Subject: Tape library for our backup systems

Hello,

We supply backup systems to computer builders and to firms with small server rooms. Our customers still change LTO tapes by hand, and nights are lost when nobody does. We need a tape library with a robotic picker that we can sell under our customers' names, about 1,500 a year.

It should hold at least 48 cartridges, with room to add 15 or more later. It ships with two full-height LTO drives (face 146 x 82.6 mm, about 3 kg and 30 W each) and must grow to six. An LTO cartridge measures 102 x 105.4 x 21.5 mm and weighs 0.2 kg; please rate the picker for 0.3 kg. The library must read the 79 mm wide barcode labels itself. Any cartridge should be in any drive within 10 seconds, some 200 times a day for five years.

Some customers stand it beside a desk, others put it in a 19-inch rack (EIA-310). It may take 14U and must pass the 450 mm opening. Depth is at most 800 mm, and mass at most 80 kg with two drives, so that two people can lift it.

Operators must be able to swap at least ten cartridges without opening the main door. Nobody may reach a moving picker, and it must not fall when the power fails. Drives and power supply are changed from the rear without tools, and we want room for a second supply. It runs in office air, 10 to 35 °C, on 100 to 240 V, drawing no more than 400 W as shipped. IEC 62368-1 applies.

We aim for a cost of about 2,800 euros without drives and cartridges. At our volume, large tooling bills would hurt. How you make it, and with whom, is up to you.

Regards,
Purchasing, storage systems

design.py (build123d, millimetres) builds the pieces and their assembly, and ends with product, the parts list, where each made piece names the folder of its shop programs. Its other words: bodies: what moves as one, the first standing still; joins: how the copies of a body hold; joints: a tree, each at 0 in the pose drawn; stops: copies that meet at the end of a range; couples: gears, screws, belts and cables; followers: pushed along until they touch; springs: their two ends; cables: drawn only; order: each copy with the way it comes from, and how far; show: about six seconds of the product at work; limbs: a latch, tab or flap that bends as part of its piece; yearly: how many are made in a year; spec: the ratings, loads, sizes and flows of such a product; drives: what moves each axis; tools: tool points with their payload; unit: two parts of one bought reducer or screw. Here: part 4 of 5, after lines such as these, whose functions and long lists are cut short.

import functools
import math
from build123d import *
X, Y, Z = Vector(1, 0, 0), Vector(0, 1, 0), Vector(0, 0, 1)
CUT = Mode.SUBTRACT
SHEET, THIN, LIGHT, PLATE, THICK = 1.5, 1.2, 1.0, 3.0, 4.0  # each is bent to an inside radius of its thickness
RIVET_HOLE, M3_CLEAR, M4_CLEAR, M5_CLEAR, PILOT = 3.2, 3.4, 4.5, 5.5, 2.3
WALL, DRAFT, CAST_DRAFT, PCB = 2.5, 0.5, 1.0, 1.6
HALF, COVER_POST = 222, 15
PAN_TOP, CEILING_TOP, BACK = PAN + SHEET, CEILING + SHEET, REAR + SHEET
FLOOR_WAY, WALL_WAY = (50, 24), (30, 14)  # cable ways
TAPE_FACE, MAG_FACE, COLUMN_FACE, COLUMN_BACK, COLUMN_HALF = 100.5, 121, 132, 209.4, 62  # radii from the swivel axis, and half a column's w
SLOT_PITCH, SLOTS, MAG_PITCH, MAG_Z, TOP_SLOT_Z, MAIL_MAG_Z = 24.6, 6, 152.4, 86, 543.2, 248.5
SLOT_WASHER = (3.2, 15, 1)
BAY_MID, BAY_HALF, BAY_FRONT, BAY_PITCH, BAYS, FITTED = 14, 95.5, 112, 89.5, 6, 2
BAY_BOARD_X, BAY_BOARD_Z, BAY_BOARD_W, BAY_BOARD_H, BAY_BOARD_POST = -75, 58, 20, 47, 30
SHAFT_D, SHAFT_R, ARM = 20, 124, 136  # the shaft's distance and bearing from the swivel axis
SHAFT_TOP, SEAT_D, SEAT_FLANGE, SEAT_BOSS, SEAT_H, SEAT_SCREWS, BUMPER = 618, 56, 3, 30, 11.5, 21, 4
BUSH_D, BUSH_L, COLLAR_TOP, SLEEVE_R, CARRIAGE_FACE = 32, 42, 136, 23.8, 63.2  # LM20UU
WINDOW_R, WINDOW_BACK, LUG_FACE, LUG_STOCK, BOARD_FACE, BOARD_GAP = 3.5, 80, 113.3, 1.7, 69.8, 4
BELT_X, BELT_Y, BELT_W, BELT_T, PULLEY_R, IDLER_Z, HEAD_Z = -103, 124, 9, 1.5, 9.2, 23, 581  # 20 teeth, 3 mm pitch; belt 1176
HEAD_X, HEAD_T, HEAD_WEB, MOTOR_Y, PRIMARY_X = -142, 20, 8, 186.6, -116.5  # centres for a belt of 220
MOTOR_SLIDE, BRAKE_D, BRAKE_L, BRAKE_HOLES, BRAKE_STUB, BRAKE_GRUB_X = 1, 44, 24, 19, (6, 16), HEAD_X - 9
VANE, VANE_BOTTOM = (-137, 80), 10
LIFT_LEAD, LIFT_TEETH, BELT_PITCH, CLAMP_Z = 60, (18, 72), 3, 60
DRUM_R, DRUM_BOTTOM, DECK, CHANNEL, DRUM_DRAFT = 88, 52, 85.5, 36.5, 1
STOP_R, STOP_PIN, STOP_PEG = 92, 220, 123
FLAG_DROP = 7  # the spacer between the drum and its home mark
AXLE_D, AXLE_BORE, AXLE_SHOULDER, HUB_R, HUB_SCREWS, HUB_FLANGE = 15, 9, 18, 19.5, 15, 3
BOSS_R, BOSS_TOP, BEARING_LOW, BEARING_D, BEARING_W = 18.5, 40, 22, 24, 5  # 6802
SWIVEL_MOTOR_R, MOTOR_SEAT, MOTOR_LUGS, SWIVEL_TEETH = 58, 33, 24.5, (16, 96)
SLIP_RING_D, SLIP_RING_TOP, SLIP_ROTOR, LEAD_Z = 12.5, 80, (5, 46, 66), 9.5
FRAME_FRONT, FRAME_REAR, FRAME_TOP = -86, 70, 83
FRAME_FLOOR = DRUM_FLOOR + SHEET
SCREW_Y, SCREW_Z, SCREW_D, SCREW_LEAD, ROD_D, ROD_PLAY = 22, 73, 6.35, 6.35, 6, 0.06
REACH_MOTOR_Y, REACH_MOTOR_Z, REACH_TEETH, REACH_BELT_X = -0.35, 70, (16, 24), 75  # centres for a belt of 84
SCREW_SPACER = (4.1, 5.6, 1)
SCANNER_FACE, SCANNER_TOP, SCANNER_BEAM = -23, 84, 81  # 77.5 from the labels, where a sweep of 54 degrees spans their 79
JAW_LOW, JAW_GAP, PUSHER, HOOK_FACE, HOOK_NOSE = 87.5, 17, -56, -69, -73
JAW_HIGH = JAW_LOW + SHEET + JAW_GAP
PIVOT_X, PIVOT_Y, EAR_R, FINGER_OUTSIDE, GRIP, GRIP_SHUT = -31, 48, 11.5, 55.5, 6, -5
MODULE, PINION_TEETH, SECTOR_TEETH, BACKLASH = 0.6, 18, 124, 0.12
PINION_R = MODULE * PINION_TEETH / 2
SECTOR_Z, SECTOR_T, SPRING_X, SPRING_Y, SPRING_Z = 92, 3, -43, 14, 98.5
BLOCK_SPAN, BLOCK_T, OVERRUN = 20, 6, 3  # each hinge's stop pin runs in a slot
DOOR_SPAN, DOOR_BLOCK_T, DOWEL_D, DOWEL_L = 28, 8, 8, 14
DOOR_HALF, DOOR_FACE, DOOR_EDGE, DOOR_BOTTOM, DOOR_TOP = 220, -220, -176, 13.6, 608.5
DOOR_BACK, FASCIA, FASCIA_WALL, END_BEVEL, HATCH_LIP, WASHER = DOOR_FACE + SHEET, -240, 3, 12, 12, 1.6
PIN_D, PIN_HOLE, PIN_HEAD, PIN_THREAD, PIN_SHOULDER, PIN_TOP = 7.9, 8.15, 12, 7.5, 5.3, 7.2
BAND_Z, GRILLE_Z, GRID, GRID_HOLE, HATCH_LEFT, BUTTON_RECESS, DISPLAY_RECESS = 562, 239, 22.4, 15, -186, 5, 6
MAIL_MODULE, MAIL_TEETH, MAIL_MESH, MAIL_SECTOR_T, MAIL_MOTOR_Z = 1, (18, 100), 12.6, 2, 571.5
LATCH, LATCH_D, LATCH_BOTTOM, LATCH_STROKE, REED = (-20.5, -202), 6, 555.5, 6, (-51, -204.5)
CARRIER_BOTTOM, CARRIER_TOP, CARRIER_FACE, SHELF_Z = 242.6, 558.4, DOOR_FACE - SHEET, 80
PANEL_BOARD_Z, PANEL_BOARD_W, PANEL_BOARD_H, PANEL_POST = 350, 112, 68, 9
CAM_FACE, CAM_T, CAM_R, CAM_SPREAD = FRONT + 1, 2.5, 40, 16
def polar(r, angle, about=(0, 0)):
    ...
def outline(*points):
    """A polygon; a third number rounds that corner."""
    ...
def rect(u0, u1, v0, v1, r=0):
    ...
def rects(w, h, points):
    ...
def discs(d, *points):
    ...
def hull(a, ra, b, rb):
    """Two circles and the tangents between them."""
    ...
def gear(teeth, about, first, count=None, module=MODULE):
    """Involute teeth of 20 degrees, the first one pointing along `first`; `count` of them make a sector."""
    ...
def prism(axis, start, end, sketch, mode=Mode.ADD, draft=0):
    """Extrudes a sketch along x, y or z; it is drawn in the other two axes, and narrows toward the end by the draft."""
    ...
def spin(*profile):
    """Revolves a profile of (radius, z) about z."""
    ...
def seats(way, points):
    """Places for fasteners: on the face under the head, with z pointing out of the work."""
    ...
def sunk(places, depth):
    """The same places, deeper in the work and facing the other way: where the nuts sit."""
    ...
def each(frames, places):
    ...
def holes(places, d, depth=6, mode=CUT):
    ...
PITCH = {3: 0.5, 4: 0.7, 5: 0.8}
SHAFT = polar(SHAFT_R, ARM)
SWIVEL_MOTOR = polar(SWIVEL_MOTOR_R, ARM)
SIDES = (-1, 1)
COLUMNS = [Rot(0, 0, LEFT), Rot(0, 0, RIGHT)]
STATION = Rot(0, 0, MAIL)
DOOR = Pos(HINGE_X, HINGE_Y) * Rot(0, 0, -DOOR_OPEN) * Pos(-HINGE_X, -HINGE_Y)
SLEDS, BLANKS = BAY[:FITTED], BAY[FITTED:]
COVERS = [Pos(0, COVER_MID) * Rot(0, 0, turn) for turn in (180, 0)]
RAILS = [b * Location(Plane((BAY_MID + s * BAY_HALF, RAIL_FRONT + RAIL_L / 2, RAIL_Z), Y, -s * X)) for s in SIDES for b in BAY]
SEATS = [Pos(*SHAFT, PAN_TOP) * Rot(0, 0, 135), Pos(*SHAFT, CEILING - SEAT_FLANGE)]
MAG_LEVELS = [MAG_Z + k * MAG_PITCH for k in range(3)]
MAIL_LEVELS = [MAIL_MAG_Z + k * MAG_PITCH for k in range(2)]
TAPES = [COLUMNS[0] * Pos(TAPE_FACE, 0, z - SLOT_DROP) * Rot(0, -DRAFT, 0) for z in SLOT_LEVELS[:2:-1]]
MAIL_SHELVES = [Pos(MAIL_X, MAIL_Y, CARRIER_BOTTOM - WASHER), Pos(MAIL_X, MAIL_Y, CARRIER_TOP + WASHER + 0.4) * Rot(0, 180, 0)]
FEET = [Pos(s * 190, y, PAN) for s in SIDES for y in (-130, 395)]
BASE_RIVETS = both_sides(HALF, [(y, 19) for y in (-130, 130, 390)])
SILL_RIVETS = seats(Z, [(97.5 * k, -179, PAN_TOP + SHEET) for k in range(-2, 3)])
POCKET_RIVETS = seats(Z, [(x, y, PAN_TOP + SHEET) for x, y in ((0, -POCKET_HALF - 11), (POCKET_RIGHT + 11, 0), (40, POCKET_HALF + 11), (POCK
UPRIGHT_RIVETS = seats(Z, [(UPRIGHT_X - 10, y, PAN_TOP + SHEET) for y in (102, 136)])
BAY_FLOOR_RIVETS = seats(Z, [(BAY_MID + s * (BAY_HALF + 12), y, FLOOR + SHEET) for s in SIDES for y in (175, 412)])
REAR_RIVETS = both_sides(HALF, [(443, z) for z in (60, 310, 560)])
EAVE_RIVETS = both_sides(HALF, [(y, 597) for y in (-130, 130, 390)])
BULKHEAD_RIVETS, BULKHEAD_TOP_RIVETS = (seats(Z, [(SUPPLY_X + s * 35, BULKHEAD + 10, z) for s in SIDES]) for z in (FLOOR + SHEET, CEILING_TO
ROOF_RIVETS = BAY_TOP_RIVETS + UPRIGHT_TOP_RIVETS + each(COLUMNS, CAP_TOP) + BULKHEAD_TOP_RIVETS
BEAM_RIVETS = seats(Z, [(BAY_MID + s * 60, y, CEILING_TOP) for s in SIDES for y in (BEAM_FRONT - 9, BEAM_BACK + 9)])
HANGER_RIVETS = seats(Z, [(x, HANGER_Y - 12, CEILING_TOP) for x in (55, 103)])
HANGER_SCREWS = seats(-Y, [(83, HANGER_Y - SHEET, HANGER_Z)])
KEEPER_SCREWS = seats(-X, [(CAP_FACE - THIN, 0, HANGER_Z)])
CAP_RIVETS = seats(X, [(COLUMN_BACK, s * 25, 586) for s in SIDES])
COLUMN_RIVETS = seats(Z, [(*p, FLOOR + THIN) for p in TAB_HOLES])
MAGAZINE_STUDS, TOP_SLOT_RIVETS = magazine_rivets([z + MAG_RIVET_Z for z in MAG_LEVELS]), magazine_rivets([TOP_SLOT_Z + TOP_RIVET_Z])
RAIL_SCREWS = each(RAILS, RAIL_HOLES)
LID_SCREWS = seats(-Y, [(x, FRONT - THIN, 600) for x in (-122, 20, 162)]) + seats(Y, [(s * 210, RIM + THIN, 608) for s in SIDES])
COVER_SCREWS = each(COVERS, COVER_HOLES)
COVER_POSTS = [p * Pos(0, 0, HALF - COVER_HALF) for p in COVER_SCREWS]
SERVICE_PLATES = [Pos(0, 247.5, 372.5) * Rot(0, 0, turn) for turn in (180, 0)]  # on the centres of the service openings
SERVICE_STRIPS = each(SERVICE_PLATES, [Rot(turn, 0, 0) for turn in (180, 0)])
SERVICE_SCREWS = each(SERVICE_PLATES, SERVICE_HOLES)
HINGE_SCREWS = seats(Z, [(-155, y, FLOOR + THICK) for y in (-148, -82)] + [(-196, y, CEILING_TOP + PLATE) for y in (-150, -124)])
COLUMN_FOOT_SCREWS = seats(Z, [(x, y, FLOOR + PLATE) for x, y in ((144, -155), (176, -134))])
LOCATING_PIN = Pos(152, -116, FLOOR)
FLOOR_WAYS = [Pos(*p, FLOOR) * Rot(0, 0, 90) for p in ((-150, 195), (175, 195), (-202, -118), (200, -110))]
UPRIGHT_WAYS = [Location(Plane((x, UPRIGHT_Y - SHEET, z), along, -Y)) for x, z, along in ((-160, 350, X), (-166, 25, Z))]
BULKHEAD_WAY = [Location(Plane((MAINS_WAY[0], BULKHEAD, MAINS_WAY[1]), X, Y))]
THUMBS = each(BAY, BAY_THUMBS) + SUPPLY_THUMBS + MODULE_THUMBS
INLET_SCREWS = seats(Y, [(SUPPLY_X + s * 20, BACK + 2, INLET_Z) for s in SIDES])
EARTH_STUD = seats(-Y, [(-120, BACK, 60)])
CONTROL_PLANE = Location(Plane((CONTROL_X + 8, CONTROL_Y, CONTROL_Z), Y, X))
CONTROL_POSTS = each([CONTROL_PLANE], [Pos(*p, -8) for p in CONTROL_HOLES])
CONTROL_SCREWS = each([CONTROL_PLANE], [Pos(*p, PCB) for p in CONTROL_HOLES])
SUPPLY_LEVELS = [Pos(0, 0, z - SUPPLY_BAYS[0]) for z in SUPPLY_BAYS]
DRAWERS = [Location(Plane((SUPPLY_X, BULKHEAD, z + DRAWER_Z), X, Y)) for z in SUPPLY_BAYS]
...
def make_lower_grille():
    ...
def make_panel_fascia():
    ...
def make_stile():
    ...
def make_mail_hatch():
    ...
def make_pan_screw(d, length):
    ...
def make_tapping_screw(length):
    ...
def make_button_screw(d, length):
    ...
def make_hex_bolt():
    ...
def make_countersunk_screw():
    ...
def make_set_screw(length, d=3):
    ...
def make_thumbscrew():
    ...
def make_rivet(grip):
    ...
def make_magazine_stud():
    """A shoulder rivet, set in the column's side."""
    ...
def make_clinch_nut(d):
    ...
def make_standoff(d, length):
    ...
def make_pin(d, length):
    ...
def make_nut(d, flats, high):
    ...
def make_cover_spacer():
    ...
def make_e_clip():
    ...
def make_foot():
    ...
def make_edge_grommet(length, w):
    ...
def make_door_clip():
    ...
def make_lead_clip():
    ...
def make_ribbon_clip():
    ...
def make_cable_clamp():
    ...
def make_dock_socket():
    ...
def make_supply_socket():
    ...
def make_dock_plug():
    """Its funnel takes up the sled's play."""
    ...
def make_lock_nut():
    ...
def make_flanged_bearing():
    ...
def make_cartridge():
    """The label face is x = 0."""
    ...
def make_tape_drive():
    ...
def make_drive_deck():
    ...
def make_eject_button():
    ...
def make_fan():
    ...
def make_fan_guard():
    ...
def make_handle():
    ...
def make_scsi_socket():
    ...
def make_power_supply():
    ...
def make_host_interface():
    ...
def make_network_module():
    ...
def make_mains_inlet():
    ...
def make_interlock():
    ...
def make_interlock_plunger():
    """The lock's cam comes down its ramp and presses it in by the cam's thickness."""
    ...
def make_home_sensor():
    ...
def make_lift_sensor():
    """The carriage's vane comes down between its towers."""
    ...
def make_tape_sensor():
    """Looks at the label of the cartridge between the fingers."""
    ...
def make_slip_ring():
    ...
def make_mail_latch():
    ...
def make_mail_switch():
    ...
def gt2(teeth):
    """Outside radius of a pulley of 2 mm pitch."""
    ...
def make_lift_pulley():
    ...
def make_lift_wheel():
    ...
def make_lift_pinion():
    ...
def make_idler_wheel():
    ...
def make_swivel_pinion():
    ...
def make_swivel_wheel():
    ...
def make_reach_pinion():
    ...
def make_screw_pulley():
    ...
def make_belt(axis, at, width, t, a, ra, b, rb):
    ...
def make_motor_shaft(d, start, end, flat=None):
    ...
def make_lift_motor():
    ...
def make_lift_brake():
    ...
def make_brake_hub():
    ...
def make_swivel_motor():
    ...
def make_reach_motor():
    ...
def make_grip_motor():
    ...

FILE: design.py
def make_mail_motor():
    z = MAIL_MOTOR_Z
    with BuildPart() as p:
        prism("z", z, z + 32, discs(35, MAIL_MOTOR))
        fillet(p.edges().group_by(Axis.Z)[-1], 1.5)
        for q in MAIL_MOTOR_SCREWS:
            prism("z", z, z + 0.8, hull(MAIL_MOTOR, 12, (q.position.X, q.position.Y), 3.5))
        holes(seats(-Z, [(*MAIL_MOTOR, z)]), 5.06, 10)
        holes(MAIL_MOTOR_SCREWS, 3.2)
    return p.part


def make_mail_pinion():
    low = CARRIER_TOP + 0.6
    with BuildPart() as p:
        prism("z", low, low + 5, gear(MAIL_TEETH[0], MAIL_MOTOR, MAIL_MESH + 180, module=MAIL_MODULE))
        prism("z", low, MAIL_MOTOR_Z + 10, discs(5, MAIL_MOTOR))
    return p.part


def make_lead_screw():
    """A nut on its front end and a clip on its rear end pull each bearing onto its flange, so that the thrust of either way has a shoulder."""
    front, rear, r, tip, clip = FRAME_FRONT + 3.5, FRAME_REAR - 3, SCREW_D / 2, FRAME_FRONT - 5.5, SCREW_CLIP_X - 0.05
    with BuildPart() as p:
        spin((0, tip), (2, tip), (2, front), (r - 0.5, front), (r, front + 0.5), (r, rear - 0.5), (r - 0.5, rear), (2, rear),
             (2, clip), (1.6, clip), (1.6, clip + 0.65), (2, clip + 0.65), (2, clip + 2), (0, clip + 2))
    return p.part


def make_lead_nut():
    with BuildPart() as p:
        block(-SCREW_Y)
        holes([SCREW_AXIS], SCREW_D + 0.05, 50)
    return p.part


def make_scanner():
    """It reads with the gripper drawn back; its beam rises by 4 degrees and passes over the frame."""
    x, shelf = SCANNER_FACE, SCANNER_TOP - 11.5
    with BuildPart() as p:
        prism("y", -11, 11, rect(x, x + 15.5, shelf, SCANNER_TOP))
        prism("y", -12, 12, outline((-38, FRAME_FLOOR), (x - 3, FRAME_FLOOR), (x - 3, shelf - 2.5), (x + 15.5, shelf - 2.5), (x + 15.5, shelf), (x - 6, shelf), (x - 6, FRAME_FLOOR + 2.5), (-38, FRAME_FLOOR + 2.5)))
        prism("x", x, x + 1, rects(16, 4, [(0, SCANNER_BEAM)]), CUT)
        holes(SCANNER_SCREWS, 3.2)
    return p.part


def make_cable_clip():
    with BuildPart() as p:
        prism("y", -4, 4, outline((80.4, 56), (85.1, 56), (85.28, 77), (80.4, 77)))
        holes([CLIP_FRAME.inverse() * q for q in CLIP_SCREWS], PILOT, 10)
    return p.part


def make_display():
    with BuildPart() as p:
        prism("z", 0, PCB, rects(116, 80, [(0, 0)]))
        prism("z", PCB, 9.5, rects(101, 64, [(0, 0)]))
        prism("z", 0, PCB, discs(3.2, *DISPLAY_HOLES), CUT)
    return p.part


def make_key():
    with BuildPart() as p:
        prism("z", 0, 5, rects(6, 6, [(0, 0)]))
        prism("z", 5, 14, rect(-3.5, 3.5, -8.5, 8.5, 1))
    return p.part


def make_power_button():
    face = DOOR_FACE - FASCIA - BUTTON_RECESS
    with BuildPart() as p:
        prism("z", face, face + 2, rect(-11, 11, -11, 11, 1))
        prism("z", face + 2, face + 4.5, rect(-8, 8, -8, 8, 1))
        prism("z", -10, face, discs(16))
    return p.part


CAM_NEAR = DOOR_FACE - CAM_FACE


def make_lock_barrel():
    with BuildPart() as p:
        spin((4.05, CAM_NEAR + 1.5), (8, CAM_NEAR + 1.5), (8, -14), (9.5, -14), (9.5, 0), (11, 0), (11, 21, 1), (4.05, 21))
    return p.part


def make_lock_plug():
    with BuildPart() as p:
        prism("z", CAM_NEAR, 21, discs(8))
        prism("z", CAM_NEAR - CAM_T, CAM_NEAR, rects(5.5, 5.5, [(0, 0)]))
        prism("z", 12, 21, rects(1.2, 6, [(0, 0)]), CUT)
    return p.part


def make_lock_cam():
    """A sector, wider than the corner of the catch plate's window, so that it never drops into it; its straight sides are bevelled to run on behind the plate."""
    hub = 8
    plan = discs(2 * hub) + (discs(2 * CAM_R) & outline((0, hub), polar(CAM_R + 1, 180 - CAM_SPREAD), (-CAM_R - 5, 0), polar(CAM_R + 1, 180 + CAM_SPREAD), (0, -hub)))
    with BuildPart() as p:
        prism("z", CAM_NEAR - CAM_T, CAM_NEAR, plan)
        chamfer([e for e in p.edges().group_by(Axis.Z)[-1] if e.geom_type == GeomType.LINE and e.length > hub], 1.2)
        prism("z", CAM_NEAR - CAM_T, CAM_NEAR, rects(5.5, 5.5, [(0, 0)]), CUT)
    return p.part


# ---------------------------------------------------------------- assembly

WALL_NUTS = sunk(HINGE_SCREWS[:2], THICK + SHEET) + sunk(HINGE_SCREWS[2:] + TENSION_SCREWS, PLATE + SHEET) + sunk(HANGER_SCREWS, SHEET) + sunk(each(COLUMNS, KEEPER_SCREWS), THIN + SHEET)
MAGAZINES = [c * Pos(MAG_FACE, 0, z) for c in COLUMNS for z in MAG_LEVELS] + [DOOR * STATION * Pos(MAG_FACE, 0, z) for z in [MAG_Z] + MAIL_LEVELS]
HEAD_BEARINGS = [LIFT_AXIS * Pos(0, 0, HEAD_X + z) for z in (2, 13)]
AXLE_BEARINGS = [Pos(0, 0, z) for z in (BEARING_LOW, BOSS_TOP - BEARING_W)]
PINS = each([DOOR], DOOR_PINS + MAIL_PINS + MAIL_STOPS)
SHEET_NUTS = (sunk(SENSOR_SCREWS + SCANNER_SCREWS, 2.5 + SHEET) + sunk(FLAG_SCREW, FLAG_DROP + WALL + SHEET) + sunk(GRIP_MOTOR_SCREWS, 0.8 + SHEET) + sunk(HOOD_SCREWS, THIN + SHEET)
              + each([DOOR], sunk(MAIL_MOTOR_SCREWS, 0.8 + SHEET) + sunk(MAIL_SENSOR_SCREW, 2.5 + SHEET)))
door = lambda places: each([DOOR], places)
station = lambda places: each([DOOR * STATION], places)
put = lambda part, places: [place * part for place in places]

if __name__ == "__main__":
    m3x5, m3x6, m3x8, m3x12, m3x16, m4x8 = (make_pan_screw(*size) for size in ((3, 5), (3, 6), (3, 8), (3, 12), (3, 16), (4, 8)))
    short, long = make_tapping_screw(6.5), make_tapping_screw(9.5)
    assembly = Compound(children=[
        make_base_pan(),  # Base pan-1
        *put(make_foot(), FEET),  # Foot
        make_floor(),  # Floor-1
        make_pocket_wall(),  # Pocket wall-1
        make_pocket_angle(),  # Pocket angle-1
        make_left_wall(),  # Left wall-1
        make_right_wall(),  # Right wall-1
        make_rear_panel(),  # Rear panel-1
        make_ceiling(),  # Ceiling-1
        make_ceiling_beam(),  # Ceiling beam-1
        make_column_hanger(),  # Column hanger-1
        make_top_cover(),  # Top cover-1
        *put(make_side_cover(), COVERS),  # Side cover
        *put(make_service_strip(), SERVICE_STRIPS),  # Service strip
        *put(make_clinch_nut(4), sunk(SERVICE_SCREWS, LIGHT + SHEET)),  # Service nut
        *put(make_service_plate(), SERVICE_PLATES),  # Service plate
        *put(make_button_screw(4, 6), SERVICE_SCREWS),  # Service screw
        make_left_bay_wall(),  # Left bay wall-1
        make_right_bay_wall(),  # Right bay wall-1
        *put(make_sled_rail(), RAILS),  # Sled rail
        make_dock_strip(),  # Dock strip-1
        *put(make_module_dock(), MODULE_LEVELS),  # Module dock
        *put(make_dock_socket(), BAY_DOCKS + MODULE_DOCKS),  # Dock socket
        *put(make_rivet(3), DOCK_RIVETS),  # Dock rivet
        make_supply_bulkhead(),  # Supply bulkhead-1
        *put(make_supply_shelf(), SUPPLY_LEVELS),  # Supply shelf
        *put(make_supply_socket(), DRAWERS),  # Supply socket
        *put(make_rivet(3), SUPPLY_RIVETS),  # Supply rivet
        *put(make_edge_grommet(*FLOOR_WAY), FLOOR_WAYS),  # Floor grommet
        *put(make_edge_grommet(*WALL_WAY), UPRIGHT_WAYS + BULKHEAD_WAY),  # Wall grommet
        make_catch_plate(),  # Catch plate-1
        make_switch_bracket(),  # Switch bracket-1
        make_interlock(),  # Interlock switch-1
        make_interlock_plunger(),  # Interlock plunger-1
        make_column_foot(),  # Column foot-1
        LOCATING_PIN * make_pin(4, 10),  # Locating pin-1
        make_lower_hinge_plate(),  # Lower hinge plate-1
        make_upper_hinge_plate(),  # Upper hinge plate-1
        *put(make_rivet(4.5), BASE_RIVETS),  # Base rivet
        *put(make_rivet(3), SILL_RIVETS + POCKET_RIVETS + UPRIGHT_RIVETS + BAY_FLOOR_RIVETS + BULKHEAD_RIVETS),  # Floor rivet
        *put(make_rivet(3), REAR_RIVETS + EAVE_RIVETS),  # Wall rivet
        *put(make_rivet(3), BEAM_RIVETS + HANGER_RIVETS + ROOF_RIVETS),  # Ceiling rivet
        *put(long, RAIL_SCREWS),  # Rail screw
        *put(short, LID_SCREWS),  # Top cover screw
        *put(make_clinch_nut(4), sunk(COVER_POSTS, SHEET)),  # Cover nut
        *put(make_cover_spacer(), COVER_POSTS),  # Cover standoff
        *put(make_button_screw(4, 6), COVER_SCREWS),  # Cover screw
        *put(m4x8, HINGE_SCREWS + TENSION_SCREWS),  # Bracket screw
        *put(make_hex_bolt(), HANGER_SCREWS + each(COLUMNS, KEEPER_SCREWS)),  # Hanger bolt
        *put(make_clinch_nut(4), WALL_NUTS),  # Bracket nut
        *put(make_countersunk_screw(), COLUMN_FOOT_SCREWS),  # Column foot screw
        *put(make_clinch_nut(3), sunk(COLUMN_FOOT_SCREWS, PLATE + SHEET)),  # Column foot nut
        *put(make_column(), COLUMNS),  # Column
        *put(make_column_cap(), COLUMNS),  # Column cap
        *put(make_slot_keeper(), COLUMNS),  # Slot keeper
        *put(make_magazine(), MAGAZINES),  # Magazine
        *put(make_top_slot(), each(COLUMNS, [Pos(MAG_FACE, 0, TOP_SLOT_Z)])),  # Top slot
        *put(ring(*SLOT_WASHER), each(COLUMNS, TOP_SLOT_RIVETS)),  # Slot washer
        *put(make_rivet(4.4), [q * Pos(0, 0, SLOT_WASHER[2]) for q in each(COLUMNS, TOP_SLOT_RIVETS)]),  # Magazine rivet
        *put(make_magazine_stud(), each(COLUMNS, MAGAZINE_STUDS) + station(LOW_STUDS + MAIL_STUDS)),  # Magazine stud
        *put(make_rivet(2.7), each(COLUMNS, CAP_RIVETS + COLUMN_RIVETS) + station(LOW_COLUMN_RIVETS + MAIL_COLUMN_RIVETS + TIE_COLUMN_RIVETS)),  # Column rivet
        *put(make_cartridge(), TAPES),  # Cartridge
        *put(make_sled_body(), SLEDS),  # Sled body
        *put(make_sled_plate(), SLEDS),  # Sled plate
        *put(make_sled_runner(), each(SLEDS, RUNNERS)),  # Sled runner
        *put(make_tape_drive(), SLEDS),  # Tape drive
        *put(make_drive_deck(), SLEDS),  # Drive deck
        *put(make_eject_button(), SLEDS),  # Eject button
        *put(make_label_tag(), SLEDS),  # Label tag
        *put(make_fan(), SLEDS),  # Fan
        *put(make_fan_guard(), SLEDS),  # Fan guard
        *put(make_handle(), SLEDS),  # Sled handle
        *put(make_scsi_socket(), each(SLEDS, SOCKETS)),  # SCSI socket
        *put(make_rivet(5), each(SLEDS, RUNNER_RIVETS)),  # Runner rivet
        *put(make_rivet(2.5), each(SLEDS, SLED_RIVETS)),  # Sled rivet
        *put(m3x6, each(SLEDS, DRIVE_SCREWS + HANDLE_SCREWS + SOCKET_SCREWS)),  # Sled screw
        *put(m3x8, each(SLEDS, FAN_SCREWS)),  # Fan screw
        *put(short, each(SLEDS, TAG_SCREWS)),  # Tag screw
        *put(make_sled_board(), each(SLEDS, [BAY_BOARD_PLANE])),  # Sled board
        *put(make_standoff(3, BAY_BOARD_POST), each(SLEDS, SLED_BOARD_POSTS)),  # Sled standoff
        *put(make_dock_plug(), DOCK_PLUGS),  # Dock plug
        *put(make_bay_blank(), BLANKS),  # Bay blank
        *put(make_blank_guide(), BLANKS),  # Blank guide
        *put(make_bay_board(), each(BLANKS, [BAY_BOARD_PLANE])),  # Bay board
        *put(make_rivet(3), each(BLANKS, GUIDE_RIVETS)),  # Blank rivet
        *put(make_standoff(3, BAY_BOARD_POST), each(BLANKS, BAY_BOARD_POSTS)),  # Blank standoff
        *put(m3x6, each(BLANKS, BAY_BOARD_SCREWS) + CONTROL_SCREWS + door(PANEL_BOARD_SCREWS) + each(SLEDS, SLED_BOARD_SCREWS)),  # Board screw
        *put(make_thumbscrew(), THUMBS),  # Thumbscrew
        *put(make_clinch_nut(4), sunk(THUMBS, 2 * SHEET)),  # Rear nut
        make_power_supply(),  # Power supply-1
        make_supply_blank(),  # Supply blank-1
        make_mains_inlet(),  # Mains inlet-1
        *put(short, INLET_SCREWS),  # Inlet screw
        EARTH_STUD[0] * make_motor_shaft(4, 0, 10),  # Earth stud-1
        EARTH_STUD[0] * Pos(0, 0, SHEET) * ring(4.3, 9, 1),  # Earth lug-1
        EARTH_STUD[0] * Pos(0, 0, SHEET + 1) * make_nut(4, 7, 3.2),  # Earth nut-1
        make_host_interface(),  # Host interface-1
        make_network_module(),  # Network module-1
        make_controller_tray(),  # Controller tray-1
        CONTROL_PLANE * make_controller_board(),  # Controller board-1
        *put(make_standoff(3, 8), CONTROL_POSTS),  # Controller standoff
        Pos(*SHAFT, PAN_TOP) * make_guide_shaft(),  # Guide shaft-1
        *put(make_shaft_seat(), SEATS),  # Shaft seat
        *put(make_bumper(), [SEATS[0] * Pos(0, 0, SEAT_H), SEATS[1] * Pos(0, 0, -BUMPER)]),  # Bumper
        *put(m3x6, SEAT_BOLTS),  # Seat screw
        *put(make_clinch_nut(3), SEAT_NUTS),  # Seat nut
        SHAFT_SCREW[0] * make_set_screw(5, 4),  # Shaft screw-1
        make_lift_upright(),  # Lift upright-1
        make_idler_bracket(),  # Idler bracket-1
        IDLER_AXIS * make_idler_wheel(),  # Idler pulley-1
        IDLER_AXIS * Pos(0, 0, BELT_X - 8) * ring(5, 8, 15),  # Idler hub-1
        IDLER_SCREW[0] * make_button_screw(5, 25),  # Idler screw-1
        sunk(IDLER_SCREW, 15 + PLATE)[0] * make_nut(5, 8, 6.2),  # Idler nut-1
        make_lift_head(),  # Lift head-1
        *put(m4x8, HEAD_SCREWS),  # Head screw
        *put(ring(13, 22, 7), HEAD_BEARINGS),  # Head bearing
        *put(ring(8, 12.5, 7), HEAD_BEARINGS),  # Head bearing inner
        HEAD_BEARINGS[0] * Pos(0, 0, 7) * make_head_spacer(),  # Head spacer-1
        LIFT_AXIS * make_pulley_shaft(),  # Pulley shaft-1
        LIFT_AXIS * make_lift_wheel(),  # Lift wheel-1
        LIFT_AXIS * make_lift_pulley(),  # Lift pulley-1
        LIFT_AXIS * make_lift_brake(),  # Lift brake-1
        LIFT_AXIS * make_brake_hub(),  # Brake hub-1
        *put(make_pan_screw(3, 30), BRAKE_SCREWS),  # Brake screw
        MOTOR_AXIS * make_lift_motor(),  # Lift motor-1
        MOTOR_AXIS * make_motor_shaft(5, HEAD_X - 12, PRIMARY_X + 4, PRIMARY_X - 12),  # Lift motor shaft-1
        MOTOR_AXIS * make_lift_pinion(),  # Lift motor pulley-1
        *put(m3x12, LIFT_MOTOR_SCREWS),  # Lift motor screw
        make_belt("x", PRIMARY_X, 6, 0.9, (BELT_Y, HEAD_Z), gt2(LIFT_TEETH[1]), (MOTOR_Y, HEAD_Z), gt2(LIFT_TEETH[0])),  # Reduction belt-1
        make_belt("x", BELT_X, BELT_W, BELT_T, (BELT_Y, HEAD_Z), PULLEY_R, (BELT_Y, IDLER_Z), PULLEY_R),  # Lift belt-1
        *put(make_set_screw(4), SET_SCREWS),  # Set screw
        *put(make_set_screw(3), PINION_SCREWS),  # Pinion screw
        SENSORS[0] * make_lift_sensor(),  # Lift sensor-1
        *put(make_home_sensor(), SENSORS[1:] + door([MAIL_SENSOR])),  # Home sensor
        *put(m3x6, SENSOR_SCREWS + door(MAIL_SENSOR_SCREW)),  # Sensor screw
        *put(make_clinch_nut(3), SHEET_NUTS),  # Sheet nut
        make_carriage(),  # Carriage-1
        *put(ring(SHAFT_D + 0.04, BUSH_D, BUSH_L), [Pos(*SHAFT, COLLAR_TOP - k * BUSH_L) for k in (2, 1)]),  # Ball bushing
        *put(make_button_screw(4, 6), BUSH_SCREWS),  # Bushing screw
        make_guide_fork(),  # Guide fork-1
        make_cable_bracket(),  # Cable bracket-1
        *put(m3x16, FORK_SCREWS),  # Fork screw
        *put(make_cable_clamp(), CABLE_CLAMPS),  # Cable clamp
        *put(short, CABLE_CLAMP_SCREWS + TAPE_SENSOR_SCREW),  # Clamp screw
        *put(make_lead_clip(), LEAD_CLIPS),  # Lead clip
        Pos(*VANE, VANE_BOTTOM) * make_pin(3, 20),  # Home vane-1
        make_belt_clamp(),  # Belt clamp-1
        *put(m3x8, CLAMP_SCREWS + MOTOR_PLATE_SCREWS),  # Carriage screw
        PICKER_BOARD_PLANE * make_picker_board(),  # Picker board-1
        *put(ring(3.2, 6, BOARD_GAP), [q * Pos(0, 0, -PCB - BOARD_GAP) for q in PICKER_BOARD_SCREWS]),  # Board spacer
        *put(make_pan_screw(3, 10), PICKER_BOARD_SCREWS),  # Picker board screw
        Pos(*polar(STOP_R, STOP_PEG), 18) * make_pin(4, 20),  # Stop peg-1
        MOTOR_FRAME * make_swivel_motor_plate(),  # Swivel motor plate-1
        MOTOR_FRAME * make_swivel_motor(),  # Swivel motor-1
        Pos(*SWIVEL_MOTOR) * make_motor_shaft(5, MOTOR_SEAT - 10, 49, 35),  # Swivel motor shaft-1
        Pos(*SWIVEL_MOTOR) * make_swivel_pinion(),  # Swivel motor pulley-1
        *put(m3x6, SWIVEL_MOTOR_SCREWS + REACH_MOTOR_SCREWS),  # Motor screw
        make_belt("z", 45, 6, 0.9, (0, 0), gt2(SWIVEL_TEETH[1]), SWIVEL_MOTOR, gt2(SWIVEL_TEETH[0])),  # Swivel belt-1
        *put(ring(18.4, BEARING_D, BEARING_W), AXLE_BEARINGS),  # Axle bearing
        *put(ring(AXLE_D, 17.9, BEARING_W), AXLE_BEARINGS),  # Axle bearing inner
        Pos(0, 0, BEARING_LOW + BEARING_W) * make_axle_spacer(),  # Axle spacer-1
        make_swivel_axle(),  # Swivel axle-1
        Pos(0, 0, BEARING_LOW) * make_lock_nut(),  # Lock nut-1
        make_swivel_wheel(),  # Swivel wheel-1
        make_drum(),  # Drum-1
        Pos(*polar(STOP_R, STOP_PIN), 32) * make_pin(3, 20),  # Stop pin-1

        make_slip_ring(),  # Slip ring-1
        make_motor_shaft(*SLIP_ROTOR),  # Slip ring rotor-1
        *put(m3x16, HUB_SCREW_SEATS),  # Hub screw
        *put(make_ribbon_clip(), RIBBON_SEATS),  # Ribbon clip
        make_reach_frame(),  # Reach frame-1
        make_belt_guard(),  # Belt guard-1
        CLIP_FRAME * make_cable_clip(),  # Cable clip-1
        *put(short, GUARD_SCREWS + CLIP_SCREWS),  # Drum screw
        make_scanner(),  # Barcode scanner-1
        *put(m3x6, SCANNER_SCREWS),  # Scanner screw
        sunk(FLAG_SCREW, 0)[0] * ring(3.2, 6, FLAG_DROP),  # Flag spacer-1
        FLAG_SCREW[0] * make_pan_screw(3, 16),  # Flag screw-1
        REACH_AXIS * make_reach_motor(),  # Reach motor-1
        REACH_AXIS * make_motor_shaft(3, FRAME_REAR - 10, REACH_BELT_X + 4, FRAME_REAR + 1),  # Reach motor shaft-1
        REACH_AXIS * make_reach_pinion(),  # Reach motor pulley-1
        make_belt("x", REACH_BELT_X, 6, 0.8, (-SCREW_Y, SCREW_Z), gt2(REACH_TEETH[1]), (REACH_MOTOR_Y, REACH_MOTOR_Z), gt2(REACH_TEETH[0])),  # Reach belt-1
        SCREW_AXIS * make_lead_screw(),  # Lead screw-1
        SCREW_AXIS * make_screw_pulley(),  # Screw pulley-1
        SCREW_AXIS * Pos(0, 0, SCREW_CLIP_X) * make_e_clip(),  # Screw clip-1
        SCREW_END * ring(*SCREW_SPACER),  # Screw spacer-1
        SCREW_END * Pos(0, 0, SCREW_SPACER[2]) * make_nut(4, 7, 2),  # Screw nut-1
        *put(make_flanged_bearing(), SCREW_BEARINGS),  # Screw bearing
        *put(ring(4, 5.8, 4), [q * Pos(0, 0, -3) for q in SCREW_BEARINGS]),  # Screw bearing inner
        ROD_AXIS * make_guide_rod(),  # Guide rod-1
        *put(m3x6, ROD_SCREWS),  # Rod screw
        make_lead_nut(),  # Lead nut-1
        make_slide_block(),  # Slide block-1
        make_lower_gripper_plate(),  # Lower gripper plate-1
        make_upper_gripper_plate(),  # Upper gripper plate-1
        make_tape_sensor(),  # Tape sensor-1
        *put(make_standoff(3, JAW_HIGH - JAW_LOW), JAW_POSTS),  # Gripper post
        *put(m3x8, BLOCK_SCREWS),  # Block screw
        *put(m3x6, JAW_SCREWS),  # Gripper screw
        *put(m3x5, GRIP_MOTOR_SCREWS + HOOD_SCREWS),  # Hood screw
        make_gripper_hood(),  # Gripper hood-1
        make_grip_motor(),  # Grip motor-1
        Pos(*GRIP_AXIS) * Rot(0, 180, 0) * make_motor_shaft(3, -JAW_HIGH - 10, 1 - SECTOR_Z, 1 - JAW_HIGH),  # Grip motor shaft-1
        PINION_PLACE * make_grip_pinion(),  # Grip pinion-1
        Pos(PIVOT_X, PINION_R, JAW_LOW + SHEET) * Rot(0, 0, 180 / PINION_TEETH) * make_grip_idler(),  # Grip idler-1
        make_near_finger(),  # Near finger-1
        make_far_finger(),  # Far finger-1
        Location(Plane((SPRING_X, 1.5 - SPRING_Y, SPRING_Z), X, Y)) * ring(4, 5, 2 * SPRING_Y - 3),  # Grip spring-1
        DOOR * make_door_panel(),  # Door panel-1
        *put(make_hinge_pin(), PINS[1:]),  # Hinge pin
        *put(make_standoff(5, 8), sunk(PINS[1:4:2], 0)),  # Hinge nut
        *put(ring(8.4, 16, WASHER), PINS[:4]),  # Thrust washer
        DOOR * HINGE_BLOCKS[0] * make_door_block(),  # Door block-1
        *put(make_pin(DOWEL_D, DOWEL_L), [q * Pos(0, 0, 0.5 - SHEET - DOOR_BLOCK_T) for q in door(DOOR_PINS[:1] + DOOR_STOPS)]),  # Door dowel
        DOOR * HINGE_BLOCKS[1] * make_hinge_block(),  # Hinge block-1
        *put(make_door_clip(), door(DOOR_CLIPS) + [POST_CLIP]),  # Door clip
        *put(make_mail_shelf(), door(MAIL_SHELVES)),  # Mail shelf
        *put(make_rivet(4.5), door(MAIL_SHELF_RIVETS)),  # Mail shelf rivet
        DOOR * make_door_shelf(),  # Door shelf-1
        *put(make_rivet(3), door(SHELF_RIVETS)),  # Shelf rivet
        DOOR * STATION * make_low_column(),  # Low column-1
        DOOR * make_column_tie(),  # Column tie-1
        DOOR * make_door_brace(),  # Door brace-1
        *put(make_rivet(4.5), door(TIE_RIVETS)),  # Tie rivet
        *put(make_rivet(3), door(BRACE_RIVETS)),  # Brace rivet
        DOOR * make_mail_carrier(),  # Mail carrier-1
        DOOR * STATION * make_mail_column(),  # Mail column-1
        DOOR * make_mail_hatch(),  # Mail hatch-1
        DOOR * make_mail_sector(),  # Mail sector-1
        *put(make_rivet(3.5), door(SECTOR_RIVETS)),  # Sector rivet
        DOOR * make_mail_bracket(),  # Mail bracket-1
        *put(short, door(MAIL_BRACKET_SCREWS)),  # Mail bracket screw
        DOOR * make_mail_motor(),  # Mail motor-1
        DOOR * make_mail_pinion(),  # Mail pinion-1
        *put(m3x5, door(MAIL_MOTOR_SCREWS)),  # Mail motor screw
        DOOR * make_mail_latch(),  # Mail latch-1
        DOOR * Pos(*LATCH, LATCH_BOTTOM) * make_pin(LATCH_D, 29),  # Mail bolt-1
        DOOR * make_mail_switch(),  # Mail switch-1
        DOOR * Pos(*REED, CARRIER_TOP) * make_pin(8, 2),  # Mail magnet-1
        *put(short, door(LATCH_SCREWS + REED_SCREWS)),  # Latch screw
        DOOR * make_top_band(),  # Top band-1
        DOOR * make_lower_grille(),  # Lower grille-1
        DOOR * make_panel_fascia(),  # Panel fascia-1
        DOOR * make_stile(),  # Stile-1
        *put(long, door(FASCIA_SCREWS + HATCH_SCREWS)),  # Fascia screw
        DOOR * make_panel_plate(),  # Panel plate-1
        *put(short, door(PANEL_SCREWS)),  # Panel screw
        DOOR * PANEL_PLANE * make_panel_board(),  # Panel board-1
        *put(make_standoff(3, PANEL_POST), door(PANEL_POSTS)),  # Panel standoff
        *put(make_key(), door(KEYS)),  # Key
        DOOR * DISPLAY_PLANE * make_display(),  # Display-1
        *put(make_standoff(3, 4), door(DISPLAY_POSTS)),  # Display standoff
        *put(m3x5, door(DISPLAY_SCREWS)),  # Display screw
        DOOR * BUTTON * make_power_button(),  # Power button-1
        DOOR * BUTTON * Pos(0, 0, DOOR_FACE - FASCIA - BUTTON_RECESS - WALL - 3) * make_nut(16, 19, 3),  # Button nut-1
        DOOR * LOCK * make_lock_barrel(),  # Lock barrel-1
        DOOR * LOCK * make_lock_plug(),  # Lock plug-1
        DOOR * LOCK * make_lock_cam(),  # Lock cam-1
        DOOR * LOCK * Pos(0, 0, -SHEET - 4) * make_nut(19, 22, 4),  # Barrel nut-1
    ])

# ---------------------------------------------------------------- product

ZINC, BLACK, DARK, BRIGHT = "zinc steel", "black paint", "#2e2d30 paint", "stainless steel"
GALVANISED, DC01, S235, MOULDED, ACETAL = "galvanised steel DX51D", "steel DC01", "mild steel S235", "PC-ABS V0", "acetal (POM)"
MADE = {
    (GALVANISED, ZINC): ["Base pan", "Floor", "Pocket wall", "Pocket angle", "Left wall", "Right wall", "Rear panel", "Ceiling", "Ceiling beam", "Column hanger", "Left bay wall", "Right bay wall",
                         "Column cap", "Sled body", "Sled plate", "Bay blank", "Blank guide", "Supply blank", "Controller tray", "Belt clamp", "Swivel motor plate", "Reach frame",
                         "Lower gripper plate", "Upper gripper plate", "Gripper hood", "Catch plate", "Switch bracket", "Mail sector", "Mail bracket",
                         "Dock strip", "Module dock", "Supply bulkhead", "Supply shelf", "Cable bracket", "Service strip", "Service plate"],
    (DC01, "blackened steel"): ["Lift upright"],
    (S235, ZINC): ["Column foot", "Lower hinge plate", "Upper hinge plate", "Mail shelf", "Idler bracket", "Hinge block"],
    (S235, BLACK): ["Door block"],
    (DC01, DARK): ["Top cover", "Side cover"],
    (DC01, BLACK): ["Column", "Low column", "Mail column", "Door panel", "Mail carrier", "Door shelf", "Panel plate", "Belt guard", "Slot keeper", "Door brace", "Column tie"],
    (MOULDED, "black plastic"): ["Magazine", "Top slot", "Drum"],
    (MOULDED, "#2e2d30 plastic"): ["Top band", "Lower grille", "Panel fascia", "Stile", "Mail hatch"],
    ("ABS V0", "#d9c6bc plastic"): ["Sled rail"],
    ("ABS", "black plastic"): ["Label tag"],
    (ACETAL, "black plastic"): ["Near finger", "Far finger", "Sled runner", "Guide fork"],
    (ACETAL, "white plastic"): ["Slide block"],  # the reach's home switch sees it
    ("brass C360", "brass"): ["Grip pinion", "Grip idler"],
    ("hardened shaft steel", "chrome"): ["Guide shaft"],
    ("stainless steel 303", BRIGHT): ["Guide rod", "Pulley shaft", "Swivel axle"],
    ("alloy steel 42CrMo4", ZINC): ["Hinge pin"],
    ("aluminium 6061-T6", "aluminium"): ["Shaft seat", "Lift head", "Head spacer", "Axle spacer"],
    ("aluminium A356", "aluminium"): ["Carriage"],
    ("rubber NBR", "black rubber"): ["Bumper"],
    ("FR4", "green plastic"): ["Controller board", "Picker board", "Panel board", "Bay board", "Sled board"],
}
STANDARD = {
    "FOOT 20x3": ["Foot"], "ISO2338 4x10": ["Locating pin"], "ISO2338 4x20": ["Stop peg"], "ISO2338 3x20": ["Stop pin", "Home vane"], "ISO2338 8x14": ["Door dowel"], "NYLON M8": ["Thrust washer"],
    "RIVET 3x4.5": ["Base rivet", "Mail shelf rivet", "Tie rivet"], "RIVET 3x3": ["Floor rivet", "Wall rivet", "Ceiling rivet", "Blank rivet", "Shelf rivet", "Brace rivet", "Dock rivet", "Supply rivet"],
    "RIVET 3x4.4": ["Magazine rivet"], "RIVET 3x2.7": ["Column rivet"], "RIVET 3x5": ["Runner rivet"], "RIVET 3x2.5": ["Sled rivet"], "RIVET 3x3.5": ["Sector rivet"],
    "TAPPING 2.9x6.5": ["Top cover screw", "Tag screw", "Inlet screw", "Drum screw", "Panel screw", "Mail bracket screw", "Clamp screw", "Latch screw"], "TAPPING 2.9x9.5": ["Rail screw", "Fascia screw"],
    "ISO7045 M3x5": ["Display screw"], "ISO7045 M3x6": ["Seat screw", "Sled screw", "Board screw", "Sensor screw", "Scanner screw"],
    "ISO7045 M3x5 with thread lock": ["Hood screw", "Mail motor screw"], "ISO7045 M3x6 with thread lock": ["Motor screw", "Rod screw", "Gripper screw"],
    "ISO7045 M3x8": ["Fan screw", "Carriage screw", "Block screw"], "ISO7045 M3x10": ["Picker board screw"], "ISO7045 M3x12": ["Lift motor screw"],
    "ISO7045 M3x16": ["Fork screw", "Hub screw", "Flag screw"], "ISO7045 M3x30 with thread lock": ["Brake screw"], "ISO4035 M4 with thread lock": ["Screw nut"], "DIN6799 3.2": ["Screw clip"], "MAGNET 8x2": ["Mail magnet"],
    "ISO7045 M4x8": ["Bracket screw", "Head screw"], "ISO4017 M4x8": ["Hanger bolt"], "ISO10642 M3x8": ["Column foot screw"], "ISO7380 M4x6": ["Cover screw", "Service screw"], "ISO7380 M4x6 with thread lock": ["Bushing screw"], "ISO4026 M4x5 with thread lock": ["Shaft screw"],
    "ISO7380 M5x25": ["Idler screw"], "ISO7040 M5": ["Idler nut"], "ISO4026 M3x4 with thread lock": ["Set screw"], "ISO4026 M3x3 with thread lock": ["Pinion screw"],
    "STUD M4x10": ["Earth stud"], "ISO4032 M4": ["Earth nut"],
    "CLINCH M3": ["Column foot nut", "Sheet nut", "Seat nut"], "CLINCH M4": ["Bracket nut", "Rear nut", "Cover nut", "Service nut"], "STANDOFF M5x8": ["Hinge nut"],
    "STANDOFF M3x30": ["Blank standoff", "Sled standoff"], "STANDOFF M3x8": ["Controller standoff"], "STANDOFF M3x18.5": ["Gripper post"],
    "STANDOFF M3x9": ["Panel standoff"], "STANDOFF M3x4": ["Display standoff"],
    "BEARING 608": ["Head bearing", "Head bearing inner"], "BEARING 6802": ["Axle bearing", "Axle bearing inner"],
}


def point(place, z=0):
    return [round(v, 3) for v in (place * Pos(0, 0, z)).position]


def heading(place):
    return [round(v, 4) + 0.0 for v in (place * Pos(0, 0, 1)).position - place.position]


def threads(places, d, start, end, male=False, pitch=None):
    return [{"male": male, "d": d, "pitch": pitch or PITCH[d], "from": point(q, -start), "to": point(q, -end)} for q in places]


def unit(name, finish, material, grams, **more):
    return {"bought": name, "finish": finish, "material": material, "grams": grams, **more}


def grub(at, bore, outside):
    return threads(seats(Y, [(0, 0, at)]), 3, -outside, -bore / 2)


LIFT_MOTOR = "brushed DC servo motor 40 mm, 24 V 40 W, 0.16 N m, 2400 rpm, with 500-line encoder with index, and suppression"
SWIVEL_GEARMOTOR = "flat DC gear motor 36 mm, 24 V 10 W, 5:1 gearbox, 0.1 N m at the output, with encoder and suppression"
REACH_MOTOR = "brushed DC motor 28 mm, 24 V 10 W, 0.04 N m, 2400 rpm, with encoder and suppression"
GRIP_MOTOR = "PM35 can stepper motor, 24 V 0.25 A, 48 steps, 0.04 N m"
MAIL_GEARMOTOR = "PM35 geared stepper motor, 24 V 0.25 A, 25:1 gearbox, 0.4 N m at the output, with pinion of module 1 and 18 teeth"
INTERLOCK = "snap-in door interlock switch, 24 V 10 A, shuts after 1 mm of 4"
BRAKE = "spring-applied brake 44 mm, 24 V 6 W, 0.5 N m, with hub of 6 mm bore"
MAIL_LOCK = "solenoid bolt, 24 V 0.3 A, stroke 6, 4 N, spring to lock"
SLIP_RING = "capsule slip ring 12.5 mm with flange, 18 circuits of 2 A"
LEAD_SCREW, DRIVE, IDLER, CAM_LOCK = "lead screw 6.35 x 6.35 with block nut", "LTO tape drive, full height, 12 V and 5 V, 30 W", "idler pulley HTD 3M 20 teeth with ball bearing", "cam lock 19 mm with detent"
BOUGHT = {
    "Cartridge": unit("LTO data cartridge", "#5b7490 plastic", "PC", 200, prop=True),
    "Tape drive": unit(DRIVE, "#3a3a3c plastic", "steel", 2900, threads=threads(DRIVE_SCREWS, 3, 1, 8)),
    "Drive deck": unit(DRIVE, BRIGHT, "steel", 50),
    "Eject button": unit(DRIVE, "#8c9be0 plastic", "ABS", 1),
    "Fan": unit("fan 60 x 20, 12 V 1.5 W", "black plastic", "PBT-GF30", 55, threads=threads(FAN_SCREWS, 3, 3, 14)),
    "Fan guard": unit("wire fan guard 60", "chrome", "steel", 10),
    "Sled handle": unit("bow handle 76, M3", "chrome", "steel", 25, threads=threads(HANDLE_SCREWS, 3, 1.5, 10)),
    "SCSI socket": unit("68-pin SCSI panel socket", BRIGHT, "steel", 14, threads=threads([Pos(s * 28.5) for s in SIDES], 3, 0, 8)),
    "Thumbscrew": unit("knurled thumbscrew M4x7", BRIGHT, "steel", 7, threads=threads([Pos()], 4, 0, 7, True)),
    "Power supply": unit("plug-in power supply 100-240 V, 350 W; 24 V 6 A, 12 V 10 A, 5 V 16 A, each limited, with fan, enable input and drawer plug", ZINC, "steel", 2300),
    "Supply socket": unit("touch-safe floating drawer socket, 250 V 10 A mains with leading earth, 8 power and 4 signal ways", "black plastic", "PBT-GF30", 40),
    "Dock socket": unit("Micro-Fit 3.0 blind-mate socket, 12 ways of 5 A, floating panel mount", "black plastic", "PA6", 3),
    "Dock plug": unit("Micro-Fit 3.0 blind-mate board header, 12 ways of 5 A", "black plastic", "PA6", 3),
    "Cover standoff": unit("hexagon spacer M4 x 15, male and female", ZINC, "steel", 5, threads=threads([Pos()], 4, 0, 6, True) + threads([Pos(0, 0, COVER_POST)], 4, 0, 8)),
    "Magazine stud": unit("shoulder rivet 3 x 1.2, shoulder 5 x 3.5", ZINC, "steel", 0.8, set=True),
    "Mains inlet": unit("IEC C14 mains inlet 250 V 6 A with switch, fuse, filter and insulating boot", "black plastic", "PA6-GF30 V0", 90),
    "Earth lug": unit("ring terminal M4", "tin", "copper", 0.4),
    "Host interface": unit("SCSI host interface module, 5 V 8 W, with interlock link in its plug", ZINC, "steel", 900),
    "Network module": unit("remote management module, 5 V 4 W, with interlock link in its plug", ZINC, "steel", 250),
    "Interlock switch": unit(INTERLOCK, "black plastic", "PA6", 15),
    "Interlock plunger": unit(INTERLOCK, "black plastic", "PA6", 3),
    "Home sensor": unit("convergent reflective optical switch, 5 V, range 1 to 4 mm", "black plastic", "PC", 1.5),
    "Lift sensor": unit("slotted optical switch, 5 V, gap 5 mm", "black plastic", "PC", 1.5),
    "Tape sensor": unit("reflective optical switch, 5 V, range 10 mm", "black plastic", "PC", 1),
    "Mail switch": unit("magnetic interlock switch, 24 V 0.5 A, shuts within 8 mm", "black plastic", "PA6", 4),
    "Mail latch": unit(MAIL_LOCK, ZINC, "steel", 38),
    "Mail bolt": unit(MAIL_LOCK, BRIGHT, "steel", 6),
    "Lift brake": unit(BRAKE, "blackened steel", "steel", 190),
    "Brake hub": unit(BRAKE, BRIGHT, "steel", 10, threads=grub(BRAKE_GRUB_X, BRAKE_STUB[0], 6)),
    "Slip ring": unit(SLIP_RING, "black plastic", "PC", 7),
    "Slip ring rotor": unit(SLIP_RING, "black plastic", "PC", 2),
    "Barcode scanner": unit("barcode scanner engine with holder, 5 V 1 W, sweep 54 degrees", "#303030 plastic", "PC", 35),
    "Floor grommet": unit("oval grommet 50 x 24 for 1.5 sheet", "black rubber", "rubber NBR", 1),
    "Wall grommet": unit("oval grommet 30 x 14 for 1.5 sheet", "black rubber", "rubber NBR", 0.6),
    "Door clip": unit("self-adhesive cable clip 5", "black plastic", "PA6", 0.8),
    "Cable clip": unit("flat cable clip", "black plastic", "PA6", 1),
    "Cable clamp": unit("flat cable clamp 9, one screw", "black plastic", "PA6", 0.7),
    "Lead clip": unit("self-adhesive cable clip 4", "black plastic", "PA6", 0.5),
    "Ribbon clip": unit("self-adhesive flat cable clip 4.4", "black plastic", "PA6", 0.1),
    "Screw spacer": unit("spacer ring 4.1 x 5.6 x 1", BRIGHT, "steel", 0.1),
    "Slot washer": unit("washer 3.2 x 15 x 1", "blackened steel", "steel", 1.3),
    "Board spacer": unit("spacer 3.2 x 6 x 4", "white plastic", "PA6", 0.1),
    "Flag spacer": unit("spacer 3.2 x 6 x 7", "white plastic", "PA6", 0.1),
    "Ball bushing": unit("linear ball bushing LM20UU", "blackened steel", "steel", 87),
    "Lock nut": unit("bearing lock nut M15x1, self-locking", ZINC, "steel", 6, threads=threads([Pos()], 15, 0, 5, pitch=1)),
    "Screw bearing": unit("flanged ball bearing F684ZZ", BRIGHT, "steel", 0.7),
    "Screw bearing inner": unit("flanged ball bearing F684ZZ", BRIGHT, "steel", 0.4),
    "Lift motor": unit(LIFT_MOTOR, ZINC, "steel", 480, threads=threads([Pos(*q, HEAD_X) for q in LIFT_MOTOR_HOLES], 3, 0, 6)),
    "Lift motor shaft": unit(LIFT_MOTOR, BRIGHT, "steel", 6),
    "Swivel motor": unit(SWIVEL_GEARMOTOR, ZINC, "steel", 116, threads=threads(SWIVEL_MOTOR_HOLES, 3, 1.5, 7.5)),
    "Swivel motor shaft": unit(SWIVEL_GEARMOTOR, BRIGHT, "steel", 4),
    "Reach motor": unit(REACH_MOTOR, ZINC, "steel", 110, threads=threads([Pos(s * 9.5, 0, FRAME_REAR - SHEET) for s in SIDES], 3, 0, 6)),
    "Reach motor shaft": unit(REACH_MOTOR, BRIGHT, "steel", 1),
    "Grip motor": unit(GRIP_MOTOR, ZINC, "steel", 85),
    "Grip motor shaft": unit(GRIP_MOTOR, BRIGHT, "steel", 1.4),
    "Mail motor": unit(MAIL_GEARMOTOR, ZINC, "steel", 130),
    "Mail pinion": unit(MAIL_GEARMOTOR, "brass", "brass", 13),
    "Lead screw": unit(LEAD_SCREW, BRIGHT, "stainless steel 303", 33, threads=threads([Pos(0, 0, FRAME_FRONT - 1.5)], 4, 0, 4, True)),
    "Lead nut": unit(LEAD_SCREW, "black plastic", ACETAL, 9, threads=threads(BLOCK_SCREWS[:2], 3, SHEET, 9)),
    "Lift wheel": unit("timing pulley GT2 72 teeth, bore 8", "aluminium", "aluminium", 36, threads=grub(PRIMARY_X, 8, gt2(LIFT_TEETH[1]))),
    "Lift motor pulley": unit("timing pulley GT2 18 teeth, bore 5", "aluminium", "aluminium", 4, threads=grub(PRIMARY_X - 8, 5, 7)),
    "Lift pulley": unit("timing pulley HTD 3M 20 teeth, bore 8", "aluminium", "aluminium", 10, threads=grub(BELT_X + 10, 8, 7.5)),
    "Idler pulley": unit(IDLER, "aluminium", "aluminium", 7),
    "Idler hub": unit(IDLER, BRIGHT, "steel", 4),
    "Swivel motor pulley": unit("timing pulley GT2 16 teeth, bore 5", "aluminium", "aluminium", 3, threads=grub(38, 5, 6.5)),
    "Swivel wheel": unit("timing pulley GT2 96 teeth, bore 18", "aluminium", "aluminium", 55, threads=threads(HUB_BOLTS, 3, 7, 15)),
    "Reach motor pulley": unit("timing pulley GT2 16 teeth, bore 3", "aluminium", "aluminium", 2, threads=grub(REACH_BELT_X, 3, gt2(REACH_TEETH[0]))),
    "Screw pulley": unit("timing pulley GT2 24 teeth, bore 4", "aluminium", "aluminium", 4, threads=grub(REACH_BELT_X, 4, gt2(REACH_TEETH[1]))),
    "Reduction belt": unit("timing belt GT2 220 x 6", "black rubber", "rubber CR", 2),
    "Lift belt": unit("timing belt HTD 3M 1176 x 9, 3 mm pitch", "black rubber", "rubber CR", 25),
    "Swivel belt": unit("timing belt GT2 240 x 6", "black rubber", "rubber CR", 2),
    "Reach belt": unit("timing belt GT2 84 x 6", "black rubber", "rubber CR", 1),
    "Grip spring": unit("extension spring 0.5 x 5, free length 18, 0.3 N/mm", BRIGHT, "spring steel", 0.8),
    "Display": unit("graphic LCD module 160 x 80, 5 V 0.5 W", "#9aa36c plastic", "glass", 95),
    "Key": unit("board push switch with cap", "#e6dfcf plastic", "ABS", 1),
    "Power button": unit("lit latching push switch 16 mm, 5 V", "black plastic", "PC", 9, threads=threads([Pos()], 16, -14, 10, True, 1)),
    "Button nut": unit("panel nut M16x1", "black plastic", "PA6", 1, threads=threads([Pos()], 16, 0, -3, pitch=1)),
    "Lock barrel": unit(CAM_LOCK, "blackened steel", "zinc", 85, threads=threads([Pos()], 19, 0, 14, True, 1)),
    "Lock plug": unit(CAM_LOCK, "chrome", "zinc", 26),
    "Lock cam": unit(CAM_LOCK, ZINC, "steel", 12),
    "Barrel nut": unit("panel nut M19x1", ZINC, "steel", 4, threads=threads([Pos()], 19, 0, -4, pitch=1)),
}
PIECES = {name: {"folder": name.lower().replace(" ", "_"), "material": material, "finish": finish} for (material, finish), names in MADE.items() for name in names}
PIECES |= {name: {"bought": size} for size, names in STANDARD.items() for name in names} | BOUGHT
PIECES["Hinge pin"]["threads"] = threads([Pos()], 5, 1.5, PIN_THREAD, True)
PIECES["Hinge block"]["threads"] = threads(BLOCK_HOLES, 5, 0, BLOCK_T)
PIECES["Swivel axle"]["threads"] = threads([Pos(0, 0, BEARING_LOW)], AXLE_D, 0, 6, True, 1)
for name in ("Top cover screw", "Tag screw", "Column foot screw", "Bushing screw"):
    PIECES[name]["finish"] = "blackened steel"


def copies(name, *numbers):
    """Name-1 to Name-n, or Name-a to Name-b."""
    first, last = (1, *numbers)[-2:]
    return [f"{name}-{k}" for k in range(first, last + 1)]


def one(*names):
    return [name if name[-1].isdigit() or name[0] == "@" else name + "-1" for name in names]


def bring(way, travel, *names):
    return {"put": one(*names), "from": list(way), "travel": travel}


def fit(name, places, first=1, travel=12, sign=1):
    """Fasteners, a step for each direction."""
    ways = {}
    for k, place in enumerate(places, first):
        ways.setdefault(tuple(sign * v for v in heading(place)), []).append(f"{name}-{k}")
    return [bring(way, travel, *names) for way, names in ways.items()]


def clinch(name, places, first=1, travel=35):
    return fit(name, places, first, travel, -1)


def group(name, first, *steps):
    return {"group": name, "steps": [{"put": one(first)}, *(s for step in steps for s in (step if isinstance(step, list) else [step]))]}


def belt(name):
    return {"put": one(name), "in_place": "threaded"}


def turned(frame, way):
    return heading(frame * Location(Plane((0, 0, 0), z_dir=way)))


OUT = turned(DOOR, -Y)  # the door's outside
INTO = turned(DOOR, Y)
STATION_IN = turned(DOOR * STATION, -X)
SLOT_WAY, STROKE = [1, 0, -math.tan(math.radians(DRAFT))], 122
AT_SLOT = TAPE_FACE + PUSHER - 0.2  # the reach has 2.2 to spare at a slot
FETCH = 13
FETCHED = f"Cartridge-{FETCH + 1}"
FETCH_LEVEL, FETCH_MAGAZINE = TAPES[FETCH].position.Z - DECK - 1.4, 2 - FETCH // SLOTS
DETENTS = {"far detent": -1, "near detent": 1}
ASIDE, HOLDING = dict.fromkeys(DETENTS, 3), dict.fromkeys(DETENTS, 0)
N_FLOOR = [len(q) for q in (SILL_RIVETS, POCKET_RIVETS, UPRIGHT_RIVETS)]


def column_steps(k):
    frame, inward = COLUMNS[k], turned(COLUMNS[k], -X)
    return [group(f"cap {k + 1}", f"Column cap-{k + 1}", fit("Bracket nut", WALL_NUTS[7 + k:8 + k], 8 + k), bring(inward, 10, f"Slot keeper-{k + 1}"), fit("Hanger bolt", each([frame], KEEPER_SCREWS), 2 + k)),
            group(f"column {k + 1}", f"Column-{k + 1}", bring(Z, 40, f"@cap {k + 1}"), fit("Column rivet", each([frame], CAP_RIVETS), 6 * k + 1),
                  clinch("Magazine stud", each([frame], MAGAZINE_STUDS), 6 * k + 1, 8), bring(inward, 95, f"Top slot-{k + 1}"),
                  fit("Slot washer", each([frame], TOP_SLOT_RIVETS), 2 * k + 1), fit("Magazine rivet", each([frame], TOP_SLOT_RIVETS), 2 * k + 1)),
            bring(Z, 600, f"@column {k + 1}"), *fit("Column rivet", each([frame], COLUMN_RIVETS), 6 * k + 3), bring(inward, 95, *copies("Magazine", 3 * k + 1, 3 * k + 3))]


def sled_steps(k):
    n, at = k + 1, lambda places: each([SLEDS[k]], places)
    return [group(f"drive {n}", f"Tape drive-{n}", bring(-Y, 120, f"Drive deck-{n}"), bring(-Y, 10, f"Eject button-{n}")),
            group(f"sled board {n}", f"Sled board-{n}", bring(-Y, 10, f"Dock plug-{n}")),
            group(f"sled plate {n}", f"Sled plate-{n}", clinch("Sled standoff", at(SLED_BOARD_POSTS), 4 * k + 1), bring(-Y, 20, f"Fan-{n}", *copies("SCSI socket", 2 * k + 1, 2 * n)), bring(Y, 20, f"Fan guard-{n}", f"Sled handle-{n}"),
                  fit("Fan screw", at(FAN_SCREWS), 4 * k + 1), fit("Sled screw", at(HANDLE_SCREWS + SOCKET_SCREWS), 10 * k + 5)),
            group(f"sled {n}", f"Sled body-{n}", bring(-X, 10, f"Sled runner-{2 * k + 1}"), bring(X, 10, f"Sled runner-{2 * n}"), fit("Runner rivet", at(RUNNER_RIVETS), 4 * k + 1),
                  bring(Y, 40, f"@sled plate {n}"), fit("Sled rivet", at(SLED_RIVETS), 4 * k + 1), {"put": [f"@sled board {n}"], "path": [[0, -2, 0], [45, 0, 0], [0, -310, 0]]},
                  fit("Board screw", at(SLED_BOARD_SCREWS), 4 * k + 17), bring(-Y, 210, f"@drive {n}"), fit("Sled screw", at(DRIVE_SCREWS), 10 * k + 1),
                  bring(-Y, 10, f"Label tag-{n}"), fit("Tag screw", at(TAG_SCREWS), 2 * k + 1)),
            bring(Y, 380, f"@sled {n}")]


def blank_steps(k):
    n, at = k + 1, lambda places: each([BLANKS[k]], places)
    return [group(f"bay board {n}", f"Bay board-{n}", bring(-Y, 10, f"Dock plug-{FITTED + n}")),
            group(f"blank {n}", f"Bay blank-{n}", clinch("Blank standoff", at(BAY_BOARD_POSTS), 2 * k + 1), bring(-Y, 35, f"Blank guide-{n}"), fit("Blank rivet", at(GUIDE_RIVETS), 2 * k + 1),
                  bring(-X, 30, f"@bay board {n}"), fit("Board screw", at(BAY_BOARD_SCREWS), 2 * k + 1)),
            bring(Y, 90, f"@blank {n}")]


def dock_rivets(first, last):
    return fit("Dock rivet", DOCK_RIVETS[first - 1:last], first)


def bearing(name, k, way, travel):
    return bring(way, travel, f"{name}-{k}", f"{name} inner-{k}")


def sheet_nuts(first, last):
    return fit("Sheet nut", SHEET_NUTS[first - 1:last], first, 5)

def grub_screw(k, travel=8):
    return fit("Set screw", SET_SCREWS[k - 1:k], k, travel)


ORDER = [
    {"put": one("Base pan")}, sheet_nuts(1, 1), fit("Seat nut", SEAT_NUTS[:2], travel=5), bring(-Z, 5, *copies("Foot", 4)),
    bring(Z, 40, "Shaft seat-1"), fit("Seat screw", SEAT_BOLTS[:2]), bring(Z, 20, "Bumper-1"),
    bring(Z, 40, "Pocket wall", "Pocket angle", "Lift sensor"), fit("Sensor screw", SENSOR_SCREWS[:1]),
    group("idler", "Idler hub", bring(X, 20, "Idler pulley")),
    group("upright", "Lift upright", fit("Bracket nut", WALL_NUTS[4:6], 5), fit("Wall grommet", UPRIGHT_WAYS), bring(-Y, 70, "Idler bracket"), fit("Bracket screw", TENSION_SCREWS, 5), bring(X, 30, "@idler"), fit("Idler screw", IDLER_SCREW, travel=30),
          bring(-X, 10, "Idler nut"), bring(-Y, 10, "Cable clamp-2"), fit("Clamp screw", CABLE_CLAMP_SCREWS[1:], 2)),
    bring(Z, 40, "@upright"), fit("Floor rivet", POCKET_RIVETS + UPRIGHT_RIVETS, 1 + N_FLOOR[0]),
    group("floor", "Floor", fit("Bracket nut", WALL_NUTS[:2]), fit("Column foot nut", sunk(COLUMN_FOOT_SCREWS, 0)), fit("Floor grommet", FLOOR_WAYS)),
    bring(Z, 620, "@floor"), fit("Floor rivet", SILL_RIVETS),
    group("dock strip", "Dock strip", bring(Y, 20, *copies("Dock socket", BAYS)), dock_rivets(1, 12)),
    *(group(f"module dock {k}", f"Module dock-{k}", bring(Y, 20, f"Dock socket-{BAYS + k}"), dock_rivets(11 + 2 * k, 12 + 2 * k)) for k in (1, 2)),
    group("left bay", "Left bay wall", bring(X, 15, *copies("Sled rail", 6)), fit("Rail screw", RAIL_SCREWS[:12]), bring(-X, 30, "@dock strip"), dock_rivets(17, 19)),
